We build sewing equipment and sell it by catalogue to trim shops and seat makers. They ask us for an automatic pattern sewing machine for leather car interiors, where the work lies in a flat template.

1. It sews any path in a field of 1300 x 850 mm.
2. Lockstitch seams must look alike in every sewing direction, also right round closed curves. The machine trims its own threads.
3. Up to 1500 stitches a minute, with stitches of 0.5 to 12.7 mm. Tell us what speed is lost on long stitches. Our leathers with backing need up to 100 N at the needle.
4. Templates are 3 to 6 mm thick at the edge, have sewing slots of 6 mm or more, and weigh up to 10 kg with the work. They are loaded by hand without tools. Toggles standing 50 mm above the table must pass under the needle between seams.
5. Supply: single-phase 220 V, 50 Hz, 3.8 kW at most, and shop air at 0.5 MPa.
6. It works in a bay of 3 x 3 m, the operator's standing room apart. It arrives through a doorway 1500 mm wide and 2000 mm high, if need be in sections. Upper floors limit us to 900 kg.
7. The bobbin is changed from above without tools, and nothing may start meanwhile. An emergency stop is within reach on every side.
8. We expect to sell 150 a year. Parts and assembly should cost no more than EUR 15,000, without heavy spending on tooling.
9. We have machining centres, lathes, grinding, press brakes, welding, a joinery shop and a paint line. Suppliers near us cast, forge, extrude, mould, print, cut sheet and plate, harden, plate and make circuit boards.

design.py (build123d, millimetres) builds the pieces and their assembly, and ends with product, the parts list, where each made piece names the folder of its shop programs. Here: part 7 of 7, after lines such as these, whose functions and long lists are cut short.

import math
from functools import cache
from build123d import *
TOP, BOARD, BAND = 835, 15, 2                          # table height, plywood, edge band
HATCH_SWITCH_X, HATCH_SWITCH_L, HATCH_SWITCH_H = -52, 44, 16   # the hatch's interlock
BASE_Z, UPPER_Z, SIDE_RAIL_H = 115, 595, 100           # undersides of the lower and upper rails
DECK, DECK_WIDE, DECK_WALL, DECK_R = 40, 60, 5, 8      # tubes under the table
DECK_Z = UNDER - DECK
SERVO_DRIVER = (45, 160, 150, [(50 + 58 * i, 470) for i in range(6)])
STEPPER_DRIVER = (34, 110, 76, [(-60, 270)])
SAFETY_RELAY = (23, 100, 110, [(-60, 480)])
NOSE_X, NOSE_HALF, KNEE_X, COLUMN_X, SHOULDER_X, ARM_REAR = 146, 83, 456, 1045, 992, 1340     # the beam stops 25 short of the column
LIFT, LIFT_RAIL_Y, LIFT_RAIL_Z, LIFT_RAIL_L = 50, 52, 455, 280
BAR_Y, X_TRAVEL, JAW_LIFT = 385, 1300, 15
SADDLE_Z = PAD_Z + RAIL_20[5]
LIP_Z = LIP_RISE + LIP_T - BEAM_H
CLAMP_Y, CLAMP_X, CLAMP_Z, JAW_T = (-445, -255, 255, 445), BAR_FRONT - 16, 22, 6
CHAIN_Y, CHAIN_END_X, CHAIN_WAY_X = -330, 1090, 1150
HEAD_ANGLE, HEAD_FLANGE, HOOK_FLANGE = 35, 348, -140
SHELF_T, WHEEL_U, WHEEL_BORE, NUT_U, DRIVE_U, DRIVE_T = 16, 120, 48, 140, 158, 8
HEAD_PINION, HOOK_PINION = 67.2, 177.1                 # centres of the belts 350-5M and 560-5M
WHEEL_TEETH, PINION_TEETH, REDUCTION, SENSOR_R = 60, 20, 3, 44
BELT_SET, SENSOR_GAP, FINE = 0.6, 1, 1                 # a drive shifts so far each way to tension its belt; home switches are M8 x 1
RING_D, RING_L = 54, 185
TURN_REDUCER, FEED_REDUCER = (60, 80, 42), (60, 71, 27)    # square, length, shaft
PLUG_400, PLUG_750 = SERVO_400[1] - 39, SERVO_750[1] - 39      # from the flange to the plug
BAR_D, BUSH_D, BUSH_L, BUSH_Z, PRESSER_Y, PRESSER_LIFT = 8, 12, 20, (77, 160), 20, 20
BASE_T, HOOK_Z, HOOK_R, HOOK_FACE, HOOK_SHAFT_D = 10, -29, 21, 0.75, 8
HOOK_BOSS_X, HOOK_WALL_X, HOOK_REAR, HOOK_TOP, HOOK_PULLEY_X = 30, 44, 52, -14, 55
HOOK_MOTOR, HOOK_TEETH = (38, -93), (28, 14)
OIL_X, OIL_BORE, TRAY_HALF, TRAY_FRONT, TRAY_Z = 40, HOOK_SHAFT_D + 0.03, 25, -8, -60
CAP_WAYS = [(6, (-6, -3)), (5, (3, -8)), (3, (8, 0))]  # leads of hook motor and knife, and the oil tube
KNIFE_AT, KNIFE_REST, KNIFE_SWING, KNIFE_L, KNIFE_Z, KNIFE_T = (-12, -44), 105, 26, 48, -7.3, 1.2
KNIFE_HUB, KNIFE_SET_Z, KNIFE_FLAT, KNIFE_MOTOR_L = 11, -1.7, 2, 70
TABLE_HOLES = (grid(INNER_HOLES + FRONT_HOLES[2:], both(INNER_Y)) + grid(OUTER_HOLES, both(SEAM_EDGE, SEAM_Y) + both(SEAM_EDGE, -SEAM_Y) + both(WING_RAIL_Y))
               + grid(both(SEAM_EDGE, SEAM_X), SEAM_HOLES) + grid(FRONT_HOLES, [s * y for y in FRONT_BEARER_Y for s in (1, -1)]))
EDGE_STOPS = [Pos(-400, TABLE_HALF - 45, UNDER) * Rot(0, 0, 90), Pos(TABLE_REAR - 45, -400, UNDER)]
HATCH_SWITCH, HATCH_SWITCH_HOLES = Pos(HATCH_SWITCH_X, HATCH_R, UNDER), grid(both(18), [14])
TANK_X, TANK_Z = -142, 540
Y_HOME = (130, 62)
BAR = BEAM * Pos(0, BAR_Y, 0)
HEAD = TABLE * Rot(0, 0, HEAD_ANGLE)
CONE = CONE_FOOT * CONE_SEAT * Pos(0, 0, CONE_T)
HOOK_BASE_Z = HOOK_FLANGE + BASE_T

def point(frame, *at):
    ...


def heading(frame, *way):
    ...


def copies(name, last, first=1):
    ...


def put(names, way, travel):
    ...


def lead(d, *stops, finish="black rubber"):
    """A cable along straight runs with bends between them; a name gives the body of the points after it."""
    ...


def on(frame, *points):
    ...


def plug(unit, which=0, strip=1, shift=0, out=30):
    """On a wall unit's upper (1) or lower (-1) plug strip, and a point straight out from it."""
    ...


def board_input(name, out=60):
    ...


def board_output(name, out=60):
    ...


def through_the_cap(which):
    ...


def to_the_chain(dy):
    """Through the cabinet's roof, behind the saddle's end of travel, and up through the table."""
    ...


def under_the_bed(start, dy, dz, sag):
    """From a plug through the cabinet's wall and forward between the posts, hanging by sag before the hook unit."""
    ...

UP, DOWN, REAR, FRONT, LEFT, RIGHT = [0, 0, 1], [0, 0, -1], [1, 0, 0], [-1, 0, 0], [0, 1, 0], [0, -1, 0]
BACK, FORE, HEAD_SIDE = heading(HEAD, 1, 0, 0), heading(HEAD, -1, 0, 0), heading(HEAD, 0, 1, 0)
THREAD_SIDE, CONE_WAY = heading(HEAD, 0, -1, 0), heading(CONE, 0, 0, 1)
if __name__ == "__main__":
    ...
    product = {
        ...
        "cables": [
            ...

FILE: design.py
            # under the bed
            lead(8, *under_the_bed(plug(SERVO_DRIVER, 3, -1, 12), 10, 8, 120), (150, 60, 500), (0, 240, 530), (-45, 245, 580), *[(x, y, UPPER_Z + TURN_REDUCER[1] + PLUG_400) for x, y in ((-45, 245), (-65, 200), (-37, HOOK_PINION))]),
            lead(12, *under_the_bed(plug(SERVO_DRIVER, 4, -1, 12, 40), -8, 6, 130), (150, -75, 410), (105, -70, 310), (70, -20, 380), (RING_D / 2, 0, 380)),
            lead(6, *under_the_bed(plug(STEPPER_DRIVER, 0, 1, 8), -6, -10, 90), (140, -80, 450), (110, -80, 330), (65, -35, 400), (RING_D / 2 - 2, -10, 400)),
            lead(3, *under_the_bed(board_input("Y_HOME"), 6, -6, 20), (130, -20, 560), (*Y_HOME, 600), (*Y_HOME, SADDLE_Z - 80 - SENSOR_GAP)),
            lead(3, *under_the_bed(board_input("HOOK_HOME"), 10, -10, 60), (60, -70, 470), (0, -SENSOR_R, 480), (0, -SENSOR_R, TOP + HOOK_FLANGE - NUT_U - 34 - SENSOR_GAP)),
            lead(4, *under_the_bed(board_output("OIL_PUMP"), 2, -14, 80), (60, -85, 450), (TANK_X, -60, 450), (TANK_X, -51, TANK_Z - 55)),
            lead(3, "frame", (TANK_X + 15, -51, TANK_Z - 55), (TANK_X + 15, -51, 430), (-40, -45, 420), (-19, -19, 420), finish="clear"),
            lead(6, "hook base", *on(HEAD, through_the_cap(0)[0], (*CAP_WAYS[0][1], HOOK_BASE_Z + 9), *[(HOOK_WALL_X - PLUG_400, 4, HOOK_MOTOR[1] - z) for z in (15, 9)])),      # an angled plug
            lead(5, "hook base", *on(HEAD, *through_the_cap(1), (-6, KNIFE_AT[1], -112), (KNIFE_AT[0] - 20, KNIFE_AT[1], -108), (KNIFE_AT[0] - 20, KNIFE_AT[1], HOOK_TOP - KNIFE_MOTOR_L))),
            lead(3, "hook base", *on(HEAD, *through_the_cap(2), (25, -30, -85), (OIL_X, -50, -60), (OIL_X, -50, HOOK_Z), (OIL_X, -38, HOOK_Z)), finish="clear"),
            # hatch switch, and stop buttons at the table's edges
            lead(4, *under_the_bed(plug(SAFETY_RELAY), 2, 14, 5), (200, 100, 562), (60, 300, 562), (HATCH_SWITCH_X, 300, 562), (HATCH_SWITCH_X, 300, DECK_Z - 12),
                 *on(HATCH_SWITCH, (0, 48, -DECK - 12), *[(0, y, -HATCH_SWITCH_H / 2) for y in (48, HATCH_SWITCH_L / 2)])),
            lead(4, *under_the_bed(plug(SAFETY_RELAY, 0, 1, 2), 14, -2, 20), (200, 100, 550), (60, 340, 580), (60, 465, 580), (-20, 470, 725), (-300, 480, 745), *on(EDGE_STOPS[0], (-70, 0, -50), (-35, 0, -25), (0, 0, -25))),
            lead(4, "frame", *plug(SAFETY_RELAY, 0, 1, -2), *to_the_chain(-16)[:2], (CHAIN_WAY_X, CHAIN_Y - 16, 715), (ARM_REAR + 20, CHAIN_Y - 16, 715), *on(EDGE_STOPS[1], (-40, 0, -25), (0, 0, -25))),
        ],
        "tools": [{"on": "Clamp bar-1", "at": point(BAR, CLAMP_X, 0, LIP_Z), "payload_kg": 10}],
        "show": [
            {"move": {"template clamp": JAW_LIFT}, "seconds": 0.4},
            {"move": {"Y feed": -300, "X feed": -450}, "seconds": 1.2},
            {"move": {"Y feed": -150, "X feed": -750, "head turn": 180, "hook turn": 180, "main shaft": 1080, "hook": 2160}, "seconds": 1.6, "steady": True},
            {"move": {"Y feed": 250, "X feed": -400, "head turn": 400, "hook turn": 400, "main shaft": 2080, "hook": 4160}, "seconds": 1.6, "steady": True},
            {"move": {"knife": KNIFE_SWING}, "seconds": 0.2},
            {"move": {"knife": 0, "main shaft": 2160, "hook": 4320}, "seconds": 0.3},
            {"move": {"head lift": LIFT, "presser lift": PRESSER_LIFT}, "seconds": 0.6},
            {"move": {"Y feed": 0, "X feed": 0, "head turn": 360, "hook turn": 360, "template clamp": 0}, "seconds": 1},
        ],
        "spec": {"grams": 800000, "volts": 220, "watts": 3800},
        "tolerances": {"together": [["Motor cage", "Head housing"], ["Lift slide", "Head shelf"], ["Hook plate", "Hook pad"]]},
        "order": [
            {"put": ["Base front rail-1"]},
            put(copies("Front post", 2), UP, 100),
            put(copies("Base side rail", 2), REAR, 100),
            put(["Base centre rail-1"], UP, 100),
            put(copies("Rear post", 2), REAR, 100),
            put(["Cross rail-1"], UP, 100),
            put(copies("Half rail", 4), UP, 100),
            put(copies("Post", 6), UP, 100),
            put(["Tank post-1"], UP, 100),
            put(copies("Top side rail", 2), UP, 200),
            put(copies("Cross rail", 5, 2), UP, 200),
            put(copies("Bed bearer", 2), UP, 200),
            put(copies("Hook pad", 2), DOWN, 50),
            put(copies("Foot pad", 5), DOWN, 50),
            put(copies("Castor pad", 4), DOWN, 50),
            put(["Bed-1"], UP, 100),
            put(copies("Rail pad", 2), UP, 100),
            put([*copies("Brace lug", 2), *copies("Brace lug", 6, 5)], LEFT, 60),
            put([*copies("Brace lug", 4, 3), *copies("Brace lug", 8, 7)], RIGHT, 60),
            put(["Cabinet wall-1"], RIGHT, 900),
            put(["Cabinet floor-1"], RIGHT, 900),
            put(["Cabinet roof-1"], RIGHT, 900),
            {"group": "cabinet side", "steps": [
                {"put": ["Cabinet right-1"]},
                put(["Inlet tray-1"], LEFT, 40),
            ]},
            put(["@cabinet side"], RIGHT, 100),
            put(["Cabinet left-1"], LEFT, 100),
            put(copies("Outrigger", 4), UP, 100),
            put(copies("Inner bearer", 2), UP, 100),
            put(copies("Outer bearer", 2), UP, 100),
            {"group": "front frame", "steps": [
                {"put": ["Seam bearer-1"]},
                put(copies("Front bearer", 4), UP, 100),
                put(copies("Short bearer", 2), UP, 100),
                put(copies("Splice plate", 4), UP, 100),
            ]},
            put(["@front frame"], FRONT, 200),
            put([*copies("Inner splice screw", 2), *copies("Outer splice screw", 4, 3)], RIGHT, 80),
            put([*copies("Inner splice screw", 4, 3), *copies("Outer splice screw", 2)], LEFT, 80),
            put(copies("Post screw", 2), LEFT, 20),
            put(copies("Post screw", 4, 3), RIGHT, 20),
            put([*copies("Castor plate", 4), *copies("Castor fork", 4), *copies("Castor wheel", 4)], DOWN, 120),
            put(copies("Castor bolt", 16), DOWN, 120),
            put(copies("Foot nut", 5), DOWN, 40),
            put([*copies("Levelling foot", 5), *copies("Foot sole", 5)], DOWN, 60),
            put(copies("Y rail", 2), UP, 150),
            put(copies("Y rail screw", 34), UP, 30),
            {"put": copies("Y block", 2), "path": [[520, 0, 0], [0, 0, 150]]},
            {"put": copies("Y block", 4, 3), "path": [[430, 0, 0], [0, 0, 150]]},
            put(copies("Y stop", 4), UP, 150),
            put(copies("Y stop screw", 8), UP, 80),
            put(copies("Y buffer", 2), REAR, 30),
            put(copies("Y buffer", 4, 3), FRONT, 30),
            {"group": "Y motor", "steps": [
                {"put": ["Motor mount-1"]},
                put(["Y motor-1", "Y rotor-1"], REAR, 60),
                put(copies("Y motor screw", 4), REAR, 26),
                put(["Coupling-1"], FRONT, 40),
            ]},
            put(["@Y motor"], UP, 250),
            put(copies("Mount screw", 2), UP, 45),
            {"group": "ball screw", "steps": [
                {"put": ["Ball screw-1", "Ball nut-1"]},
                put(["Nut block-1"], FRONT, 650),
                put(copies("Nut screw", 4), REAR, 35),
                put(["Floating support-1", "Floating bearing ring-1"], FRONT, 40),
                put(["Fixed support-1", "Fixed bearing ring-1"], REAR, 100),
            ]},
            {"put": ["@ball screw"], "path": [[-25, 0, 0], [0, 0, 250]]},
            put(copies("Support screw", 6), UP, 80),
            put(["Y home switch-1"], UP, 100),
            put(["Switch nut-1"], UP, 100),
            {"put": ["Saddle-1"], "path": [[0, 0, 5], [0, -1200, 0]]},
            put(copies("Saddle screw", 16), UP, 35),
            put(copies("Nut block screw", 4), UP, 40),
            put(copies("Riser dowel", 4), UP, 30),
            {"group": "hook turn", "steps": [
                {"put": ["Spindle housing-1"]},
                put(["Spindle bearing outer ring-1", "Spindle bearing inner ring-1"], DOWN, 100),
                put(["Spindle sleeve-1"], DOWN, 100),
                put(["Spindle bearing outer ring-2", "Spindle bearing inner ring-2"], DOWN, 100),
                put(["Spindle-1"], UP, 170),
                put(["Hook plate-1"], DOWN, 80),
                put(copies("Housing screw", 6), DOWN, 30),
                put(["Wheel spacer-1"], DOWN, 70),
                put(["Spindle key-1"], HEAD_SIDE, 20),
                put(["Spindle wheel-1"], DOWN, 50),
                put(["Spindle nut with thread lock-1"], DOWN, 30),
                put(["Home flag screw-1"], DOWN, 22),
                put(["Hook turn reducer-1", "Hook turn reducer input-1", "Hook turn reducer output-1"], UP, 60),
                put(copies("Hook reducer screw", 4), DOWN, 30),
                put(["Hook turn pinion-1"], DOWN, 40),
                put(["Hook turn pinion set screw-1"], REAR, 25),
                put(["Hook turn motor-1", "Hook turn rotor-1"], UP, 60),
                put(copies("Hook turn motor screw", 4), UP, 26),
                {"put": ["Hook turn belt-1"], "in_place": "wound"},      # an endless belt, slipped on together with its pulleys
                put(["Turn guard-1"], DOWN, 60),
                put(copies("Turn guard screw", 2), DOWN, 20),
                put(copies("Pillar", 3), DOWN, 60),
                put(["Ring plate-1"], DOWN, 30),
                put(copies("Pillar screw", 3), DOWN, 70),
                put(copies("Hook shim", 4), UP, 20),
            ]},
            {"put": ["@hook turn"], "path": [[0, 0, -200], [0, 700, 0]]},
            put(copies("Hook plate washer", 4), DOWN, 40),
            put(copies("Hook plate screw", 4), DOWN, 45),
            put(["Slip ring-1", "Slip ring rotor-1"], DOWN, 45),
            put(copies("Slip ring screw", 4), DOWN, 200),
            put(["Spindle set screw-1"], THREAD_SIDE, 18),
            put(["Turn home switch-1"], DOWN, 40),
            put(["Switch nut-2"], DOWN, 20),
            {"group": "hook housing", "steps": [
                {"put": ["Hook housing-1"]},
                put(["Hook bearing outer ring-1", "Hook bearing inner ring-1"], FORE, 70),
                put(["Hook sleeve-1"], FORE, 70),
                put(["Hook bearing outer ring-2", "Hook bearing inner ring-2"], FORE, 70),
                put(["Hook shaft-1"], FORE, 60),
                put(["Hook base-1"], DOWN, 30),
                put(copies("Hook housing screw", 3), DOWN, 22),
            ]},
            put(["@hook housing"], UP, 200),
            put(copies("Flange screw", 4), UP, 30),
            put(["Spindle cap-1"], UP, 30),
            {"put": ["Hook motor-1", "Hook rotor-1"], "path": [[-35 * BACK[0], -35 * BACK[1], 0], [0, 0, 200]]},
            put(copies("Hook motor nut", 4), BACK, 15),
            put(copies("Hook motor screw", 4), FORE, 26),
            put(["Oil fitting-1"], THREAD_SIDE, 20),
            put(["Oil tray-1"], FORE, 40),
            put(copies("Tray screw", 2), FORE, 50),
            {"put": ["Tray felt-1"], "path": [[0, 0, 8], [50 * FORE[0], 50 * FORE[1], 0]]},
            put(["Hook spacer-1"], BACK, 25),
            put(["Hook pulley-1"], BACK, 25),
            put(["Hook pulley set screw-1"], UP, 25),
            put(["Hook motor pulley-1"], BACK, 22),
            put(["Hook motor pulley set screw-1"], HEAD_SIDE, 25),
            {"put": ["Hook belt-1"], "in_place": "wound"},      # an endless belt, slipped on together with its pulleys
            {"put": ["Hook guard-1"], "path": [[25 * BACK[0], 25 * BACK[1], 0], [0, 0, 200]]},
            {"put": copies("Guard screw", 2), "path": [[25 * BACK[0], 25 * BACK[1], 0], [0, 0, 200]]},
            put(["Hook-1", "Hook basket-1"], FORE, 40),
            put(["Hook set screw-1"], THREAD_SIDE, 15),

            {"group": "trimmer", "steps": [
                {"put": ["Plate carrier-1"]},
                put(["Knife motor-1", "Knife rotor-1"], DOWN, 30),
                put(copies("Knife motor screw", 4), UP, 20),
                put(["Moving knife-1"], UP, 20),
                put(["Knife set screw-1"], [0.766, -0.6428, 0.0], 25),
                put(["Basket finger-1"], DOWN, 20),
                put(copies("Finger screw", 2), DOWN, 16),
            ]},
            {"put": ["@trimmer"], "path": [[-5 * BACK[0], -5 * BACK[1], 0], [0, 0, 100]]},
            put(copies("Carrier screw", 4), UP, 22),
            {"group": "needle plate", "steps": [
                {"put": ["Needle plate-1"]},
                put(["Fixed knife-1"], DOWN, 20),
                put(copies("Fixed knife screw", 2), DOWN, 15),
            ]},
            put(["@needle plate"], UP, 50),
            put(copies("Needle plate screw", 2), UP, 22),
            {"group": "arm", "steps": [
                {"put": ["Arm left-1"]},
                put(["Under web-1"], RIGHT, 50),
                put(["Knee rib-1"], RIGHT, 200),
                put(["Column rib-1"], RIGHT, 200),
                put(["Back web-1"], RIGHT, 200),
                put(["Nose-1"], FRONT, 50),
                put(["Arm right-1"], RIGHT, 50),
                put(["Foot bar-1"], LEFT, 50),
                put(["Foot bar-2"], RIGHT, 50),
            ]},
            put(["@arm"], UP, 250),
            put(copies("Arm dowel", 2), UP, 50),
            put(copies("Arm bolt", 6), UP, 55),
            put(["Arm lid-1"], UP, 30),
            put(copies("Arm lid screw", 6), UP, 22),
            put(copies("Cable bushing", 2), REAR, 20),
            put(copies("Cable bushing", 5, 3), DOWN, 20),
            {"put": ["Main switch-1"], "path": [[0, -90, 0], [250, 0, 0]]},
            put(copies("Main switch screw", 2), LEFT, 20),
            put(["Switch knob-1"], LEFT, 30),
            put(copies("Servo driver", 6), REAR, 260),
            put(["Motion controller-1"], REAR, 260),
            put(["Stepper driver-1"], REAR, 260),
            put(["Power supply-1"], REAR, 260),
            put(["Valve island-1"], REAR, 260),
            put(["Safety relay-1"], REAR, 260),
            put(["Contactor-1"], REAR, 260),
            put(["Mains filter-1"], REAR, 260),
            put(["Circuit breaker-1"], REAR, 260),
            put(["Fuse block-1"], REAR, 260),
            put(["Dump valve-1"], REAR, 260),
            put(copies("Unit screw", 36), REAR, 16),
            put(["Earth bar-1"], REAR, 260),
            put(copies("Earth washer", 2), REAR, 20),
            put(copies("Earth screw", 2), REAR, 26),
            put(copies("Board standoff", 4), REAR, 20),
            put(["IO board-1"], REAR, 260),
            put(copies("Board screw", 4), REAR, 16),
            put(["Mains gland-1"], RIGHT, 50),
            {"put": ["Gland nut-1"], "path": [[0, 15, 0], [0, 100, 0], [250, 0, 0]]},
            {"group": "door", "steps": [
                {"put": ["Cabinet door-1"]},
                put(["Fan-1"], FRONT, 40),
                put(["Door earth screw-1"], REAR, 20),
                put(["Earth washer-3"], FRONT, 20),
                put(["Door earth nut-1"], FRONT, 20),
                put(copies("Fan screw", 4), REAR, 22),
            ]},
            put(["@door"], REAR, 100),
            put(copies("Door screw", 6), REAR, 18),
            put(["Air regulator-1", "Filter bowl-1"], FRONT, 150),
            put(copies("Regulator screw", 2), FRONT, 16),
            put(["Oil tank-1"], RIGHT, 60),
            put(copies("Tank screw", 2), RIGHT, 60),
            {"group": "centre panel", "steps": [
                {"put": ["Centre panel-1"]},
                put(["Hatch switch-1"], DOWN, 40),
                put(copies("Stop screw", 10, 9), DOWN, 40),
            ]},
            {"put": ["@centre panel"], "path": [[0, 0, 35], [-1800, 0, 0]]},
            put(["Left wing-1"], UP, 40),
            put(["Right wing-1"], UP, 40),
            put(["Front panel-1"], UP, 40),
            put(["Flap-1"], UP, 40),
            put(copies("Front band", 2), UP, 30),
            put(copies("Wing band", 2), UP, 30),
            put(copies("Rear band", 2), UP, 30),
            put(["Flap band-1"], UP, 30),
            {"group": "right wing rail", "steps": [
                {"put": ["Wing rail-1"]},
                put(["Brace bracket-2", "Brace bracket-4"], RIGHT, 40),
            ]},
            put(["@right wing rail"], DOWN, 60),
            {"group": "left wing rail", "steps": [
                {"put": ["Wing rail-2"]},
                put(["Brace bracket-1", "Brace bracket-3"], LEFT, 40),
            ]},
            put(["@left wing rail"], DOWN, 60),
            put(copies("Table screw", len(TABLE_HOLES)), UP, 30),
            put(copies("Bracket screw", 8), UP, 35),
            put(copies("Bracket nut", 8), DOWN, 50),
            put(copies("Upper brace", 4), DOWN, 60),
            put(copies("Lower brace", 4), DOWN, 80),
            put(["Brace foot bolt-1", "Brace foot bolt-3"], FRONT, 55),
            put(["Brace foot bolt-2", "Brace foot bolt-4"], REAR, 55),
            put([*copies("Brace bolt", 2), *copies("Brace bolt", 6, 5)], FRONT, 50),
            put([*copies("Brace bolt", 4, 3), *copies("Brace bolt", 8, 7)], REAR, 50),
            put([*copies("Brace nut", 3), *copies("Brace nut", 9, 7)], REAR, 30),
            put([*copies("Brace nut", 6, 4), *copies("Brace nut", 12, 10)], FRONT, 30),
            put([*copies("Hinge", 2), *copies("Hinge leaf", 2)], DOWN, 40),
            put([*copies("Flap latch", 2), *copies("Flap bolt", 2)], DOWN, 40),
            {"put": ["Flap keeper-1"], "path": [[0, -30, 0], [0, 0, -40]]},
            {"put": ["Flap keeper-2"], "path": [[0, 30, 0], [0, 0, -40]]},
            put(copies("Latch screw", 8), DOWN, 22),
            put(copies("Latch screw", 14, 9), DOWN, 22),
            put(copies("Latch screw", 18, 15), DOWN, 22),
            put(copies("Latch screw", 24, 19), DOWN, 22),
            put(copies("Flap stop", 2), DOWN, 30),
            put(copies("Stop screw", 4), DOWN, 22),
            put([*copies("Edge stop box", 2), *copies("Edge stop button", 2)], DOWN, 40),
            put(copies("Stop screw", 8, 5), DOWN, 22),
            put(["Deck cover-1"], UP, 30),
            put(["Chain anchor-1"], UP, 30),
            put(copies("Deck screw", 6), UP, 26),
            {"put": ["Bobbin case-1", "Bobbin-1"], "path": [heading(HEAD, -18, 0, 0), [0, 0, -4], heading(HEAD, -47, 0, 0), [0, 0, 80]]},      # by hand, through the hatch
            put(["Hatch-1"], UP, 30),
            put(copies("Riser", 2), UP, 100),
            put(copies("Riser cap", 2), UP, 30),
            {"put": ["Beam-1"], "path": [[0, 0, 5], [0, -1900, 0]]},
            put(copies("Beam screw", 4), UP, 170),
            put(["X rail-1"], FRONT, 50),
            put(copies("X rail screw", 29), FRONT, 26),
            put(["X block-1"], LEFT, 780),
            put(["X block-2"], LEFT, 400),
            put(["X home switch-1"], FRONT, 40),
            {"group": "X drive", "steps": [
                {"put": ["Drive housing-1"]},
                put(["X buffer-1"], LEFT, 30),
                {"group": "X reducer", "steps": [
                    {"put": ["X reducer-1", "X reducer input-1", "X reducer output-1"]},
                    put(["X pulley-1"], DOWN, 40),
                    put(["X pulley set screw-1"], FRONT, 25),
                ]},
                put(["@X reducer"], UP, 50),
                put(copies("X reducer screw", 4), UP, 85),
                put(["X motor-1", "X rotor-1"], UP, 60),
                put(copies("X motor screw", 4), UP, 26),
            ]},
            put(["@X drive"], RIGHT, 60),
            {"group": "X idler", "steps": [
                {"put": ["Idler housing-1"]},
                put(["X buffer-2"], RIGHT, 30),
                put(["X idler-1", "Idler bearing sleeve-1"], FRONT, 70),
                put(["Idler screw-1"], UP, 55),
            ]},
            put(["@X idler"], LEFT, 60),
            put(copies("End screw", 3), LEFT, 90),
            put(copies("End screw", 6, 4), RIGHT, 90),
            put(copies("Belt plate", 2), FRONT, 30),
            {"put": ["X belt-1"], "in_place": "threaded"},
            put(["Belt block-1"], FRONT, 30),
            put(["Tension block-1"], FRONT, 30),
            put(copies("Belt clamp screw", 8), FRONT, 40),
            put(["Belt tension screw-1"], LEFT, 90),
            put(["Clamp bar-1"], FRONT, 60),
            put(copies("Bar screw", 8), FRONT, 20),
            put(copies("Belt block screw", 2), FRONT, 26),
            put(copies("Thick washer", 2), FRONT, 40),
            put(copies("Tension block screw", 2), FRONT, 30),
            put(["Clamp lip-1"], FRONT, 60),
            put(copies("Lip screw", 6), FRONT, 20),
            put(["Template wedge-1"], FRONT, 50),
            put(copies("Wedge screw", 2), FRONT, 20),
            {"group": "template clamp", "steps": [
                {"put": ["Clamp jaw-1"]},
                put(copies("Template pin", 2), DOWN, 20),
                put([*copies("Clamp cylinder", 4), *copies("Clamp piston", 4)], UP, 20),
                put(copies("Jaw screw", 4), DOWN, 26),
            ]},
            put(["@template clamp"], FRONT, 60),
            put(copies("Clamp cylinder screw", 8), FRONT, 40),
            put(["Tag reader-1"], FRONT, 40),
            put(copies("Reader screw", 2), FRONT, 26),
            put(["X chain bracket-1"], UP, 40),
            put(copies("X chain screw", 2), REAR, 18),
            put(["Y chain bracket-1"], REAR, 30),
            put(copies("Y chain screw with thread lock", 2), REAR, 18),
            put(copies("Y chain end", 2), RIGHT, 60),
            put(copies("Chain end screw", 2), UP, 15),
            put(copies("Chain end screw", 4, 3), RIGHT, 15),
            put(copies("X chain end", 2), UP, 40),
            put(copies("Chain end screw", 8, 5), UP, 15),
            put(copies("Lift rail", 2), FRONT, 40),
            put(copies("Lift rail screw", 10), FRONT, 30),
            put(copies("Lift block", 2), UP, 300),
            put(copies("Lift block", 4, 3), UP, 170),
            put(["Lift slide-1"], FRONT, 40),
            put(copies("Lift block screw", 16), FRONT, 26),
            {"group": "lift stop", "steps": [
                {"put": ["Stop block-1"]},
                put(["Stop nut-1"], UP, 20),
                put(["Stop bolt-1"], UP, 35),
            ]},
            put(["@lift stop"], FRONT, 80),
            put(copies("Stop block screw", 2), FRONT, 70),
            put(["Cylinder bracket-1"], UP, 30),
            put(copies("Cylinder bracket screw", 3), UP, 40),
            put(["Lift cylinder-1", "Lift piston-1"], UP, 120),
            put(copies("Lift cylinder screw", 4), UP, 100),
            {"group": "head turn", "steps": [
                {"put": ["Spindle housing-2"]},
                put(["Spindle bearing outer ring-3", "Spindle bearing inner ring-3"], UP, 100),
                put(["Spindle sleeve-2"], UP, 100),
                put(["Spindle bearing outer ring-4", "Spindle bearing inner ring-4"], UP, 100),
                put(["Spindle-2"], DOWN, 170),
                put(["Head shelf-1"], UP, 80),
                put(copies("Housing screw", 12, 7), UP, 30),
                put(["Wheel spacer-2"], UP, 70),
                put(["Spindle key-2"], BACK, 20),
                put(["Spindle wheel-2"], UP, 50),
                put(["Spindle nut with thread lock-2"], UP, 30),
                put(["Home flag screw-2"], UP, 22),
                put(copies("Pillar", 7, 4), UP, 60),
                {"group": "head reducer", "steps": [
                    {"put": ["Drive plate-1"]},
                    put(["Head turn reducer-1", "Head turn reducer input-1", "Head turn reducer output-1"], UP, 60),
                    put(copies("Head reducer screw", 4), DOWN, 26),
                    put(["Head turn pinion-1"], DOWN, 40),
                    put(["Head turn pinion set screw-1"], RIGHT, 25),
                ]},
                put(["@head reducer"], UP, 60),
                put(copies("Pillar screw", 7, 4), UP, 70),
                {"put": ["Head turn belt-1"], "in_place": "wound"},      # an endless belt, slipped on together with its pulleys
                put(["Slip ring-2", "Slip ring rotor-2"], UP, 45),
                put(copies("Slip ring screw", 8, 5), UP, 200),
                put(["Spindle set screw-2"], FORE, 18),
                put(["Turn home switch-2"], UP, 40),
                put(["Switch nut-3"], UP, 20),
                put(["Head turn motor-1", "Head turn rotor-1"], UP, 60),
                put(copies("Head turn motor screw", 4), UP, 26),
            ]},
            put(["@head turn"], FRONT, 250),
            put(copies("Shelf screw", 4), DOWN, 150),
            put(copies("Shelf dowel", 2), DOWN, 150),
            put(["Gusset-1"], LEFT, 30),
            put(copies("Bracket screw", 12, 9), LEFT, 35),
            put(["Gusset-2"], RIGHT, 30),
            put(copies("Bracket screw", 16, 13), RIGHT, 35),
            put(["Motor cage-1"], DOWN, 30),
            {"put": copies("Flange screw", 8, 5), "path": [[0, 0, -30], [-150 * BACK[0], -150 * BACK[1], 0]]},
            put(["Main motor-1", "Main rotor-1"], FORE, 160),
            put(copies("Main motor nut", 4), BACK, 15),
            put(copies("Main motor screw", 4), FORE, 26),
            {"group": "head", "steps": [
                {"put": ["Head housing-1"]},
                put(["Main bearing outer ring-1", "Main bearing inner ring-1"], FORE, 70),
                put(["Main sleeve-1"], FORE, 70),
                put(["Main bearing outer ring-2", "Main bearing inner ring-2"], FORE, 70),
                {"group": "crank", "steps": [
                    {"put": ["Main shaft-1"]},
                    put(["Main key-1"], UP, 15),
                    put(["Crank-1"], FORE, 25),
                    put(["Eccentric inner ring-1", "Eccentric outer ring-1"], BACK, 80),
                ]},
                put(["@crank"], FORE, 100),
                {"group": "take-up lever", "steps": [
                    {"put": ["Take-up lever-1"]},
                    put(["Link bearing-5"], FORE, 15),
                ]},
                put(["@take-up lever"], FORE, 30),
                {"group": "needle rod", "steps": [
                    {"put": ["Needle rod-1"]},
                    put(copies("Link bearing", 2), FORE, 15),
                ]},
                put(["@needle rod"], FORE, 30),
                put(["Crank pin-1"], FORE, 35),
                {"group": "rocker", "steps": [
                    {"put": ["Rocker-1"]},
                    put(copies("Link bearing", 4, 3), FORE, 15),
                ]},
                put(["@rocker"], FORE, 30),
                put(["Rocker pin-1"], FORE, 25),
                put(["Rocker pin-2"], FORE, 25),
                put(copies("Head dowel", 2), FORE, 20),
                {"group": "bar frame", "steps": [
                    {"put": ["Bar frame-1"]},
                    {"put": copies("Bar bush", 2), "path": [[0, 0, -25], [-40 * BACK[0], -40 * BACK[1], 0]]},
                    put(copies("Bar bush", 4, 3), DOWN, 35),
                    put(copies("Oil felt", 2), FORE, 30),
                ]},
                put(["@bar frame"], FORE, 40),
                put(copies("Bar frame screw", 4), FORE, 40),
                put(["Needle stud-1"], FORE, 45),
                put(["Needle bar-1"], DOWN, 190),
                put(["Stud set screw-1"], FORE, 25),
                put(["Needle bar guide-1"], DOWN, 20),
                put(["Needle-1"], DOWN, 25),
                put(["Needle set screw-1"], FORE, 13),
                put(["Presser lifter-1"], HEAD_SIDE, 90),
                put(["Spring collar-1"], FORE, 40),
                put(["Presser spring-1"], FORE, 40),
                put(["Presser bar-1"], DOWN, 200),
                put(["Presser foot-1"], DOWN, 30),
                put(["Finger guard-1"], DOWN, 40),
                put(["Finger guard screw-1"], HEAD_SIDE, 16),
                put(["Loop guide-4"], DOWN, 20),
                put(copies("Presser set screw", 3), FORE, 25),
                put(["Presser cylinder-1", "Presser piston-1"], DOWN, 70),
                put(["Face plate-1"], FORE, 30),
                put(copies("Face screw", 4), FORE, 20),
                put(copies("Face plug", 2), FORE, 15),
                put(["Side cover-1"], HEAD_SIDE, 20),
                put(copies("Side cover screw", 2), HEAD_SIDE, 16),
            ]},
            put(["@head"], FORE, 250),
            put(copies("Cage screw", 4), DOWN, 30),
            put(copies("Cage dowel", 2), DOWN, 30),
            put(copies("Hook plate dowel", 2), DOWN, 40),      # after the hook base has been swept from the needle bar, and its shims peeled to suit
            put(["Main spacer-1"], BACK, 35),
            put(["Main key-2"], UP, 15),
            put(["Main pulley-1"], BACK, 40),
            put(["Main pulley set screw-1"], DOWN, 25),
            put(["Main motor pulley-1"], BACK, 40),
            put(["Main motor pulley set screw-1"], THREAD_SIDE, 25),
            {"put": ["Main belt-1"], "in_place": "wound"},      # an endless belt, slipped on together with its pulleys
            put(["Belt guard-1"], BACK, 45),
            put(copies("Guard screw", 4, 3), BACK, 18),
            put(copies("Thread tensioner", 2), THREAD_SIDE, 30),
            put(["Thread clamp-1"], THREAD_SIDE, 30),
            put(["Thread guide-1"], FORE, 20),
            put(copies("Loop guide", 3), THREAD_SIDE, 20),
            put(["Lever guard-1"], THREAD_SIDE, 45),
            put(copies("Lever guard screw", 2), THREAD_SIDE, 40),
            put(["Cone bracket-1"], FORE, 30),
            put(copies("Cone bracket screw", 2), FORE, 18),
            put(["Cone pin-1"], CONE_WAY, 30),
            put(["Cone screw with thread lock-1"], heading(CONE, 0, 0, -1), 22),
            put(["Cone sleeve-1"], CONE_WAY, 80),
            put(["Thread cone-1"], CONE_WAY, 100),
            {"group": "top cover", "steps": [
                {"put": ["Top cover-1"]},
                put(["Cover lid-1"], UP, 80),
                put(["Stop box-1", "Stop button-1"], FRONT, 40),
                put(copies("Stop box screw", 2), REAR, 18),
            ]},
            put(["@top cover"], UP, 480),
            put(copies("Cover screw", 3), LEFT, 18),
            put(copies("Cover screw", 6, 4), RIGHT, 18),
            put(["Cover cap-1"], UP, 20),
            put(["Scanner bracket-1"], RIGHT, 40),
            put(copies("Scanner bracket screw", 2), RIGHT, 20),
            {"put": copies("Lock nut", 2), "path": [[0, 8, 0], [0, 0, -45], [0, -120, 0]]},
            put(["Code scanner-1"], RIGHT, 70),
            put(copies("Scanner screw", 2), DOWN, 18),
            put(["Pipe saddle-1"], RIGHT, 40),
            put(copies("Pipe saddle screw", 2), RIGHT, 60),
            put(["Panel pipe-1"], RIGHT, 40),
            put(["Pipe cap-1"], RIGHT, 40),
            put(copies("Pipe clamp screw", 2), RIGHT, 40),
            put(["Touch panel-1", "Screen-1", "Clamp key-1", *copies("Menu key", 2), "Start key-1"], FRONT, 50),
            put(["Panel set screw-1"], UP, 18),
        ],
    }
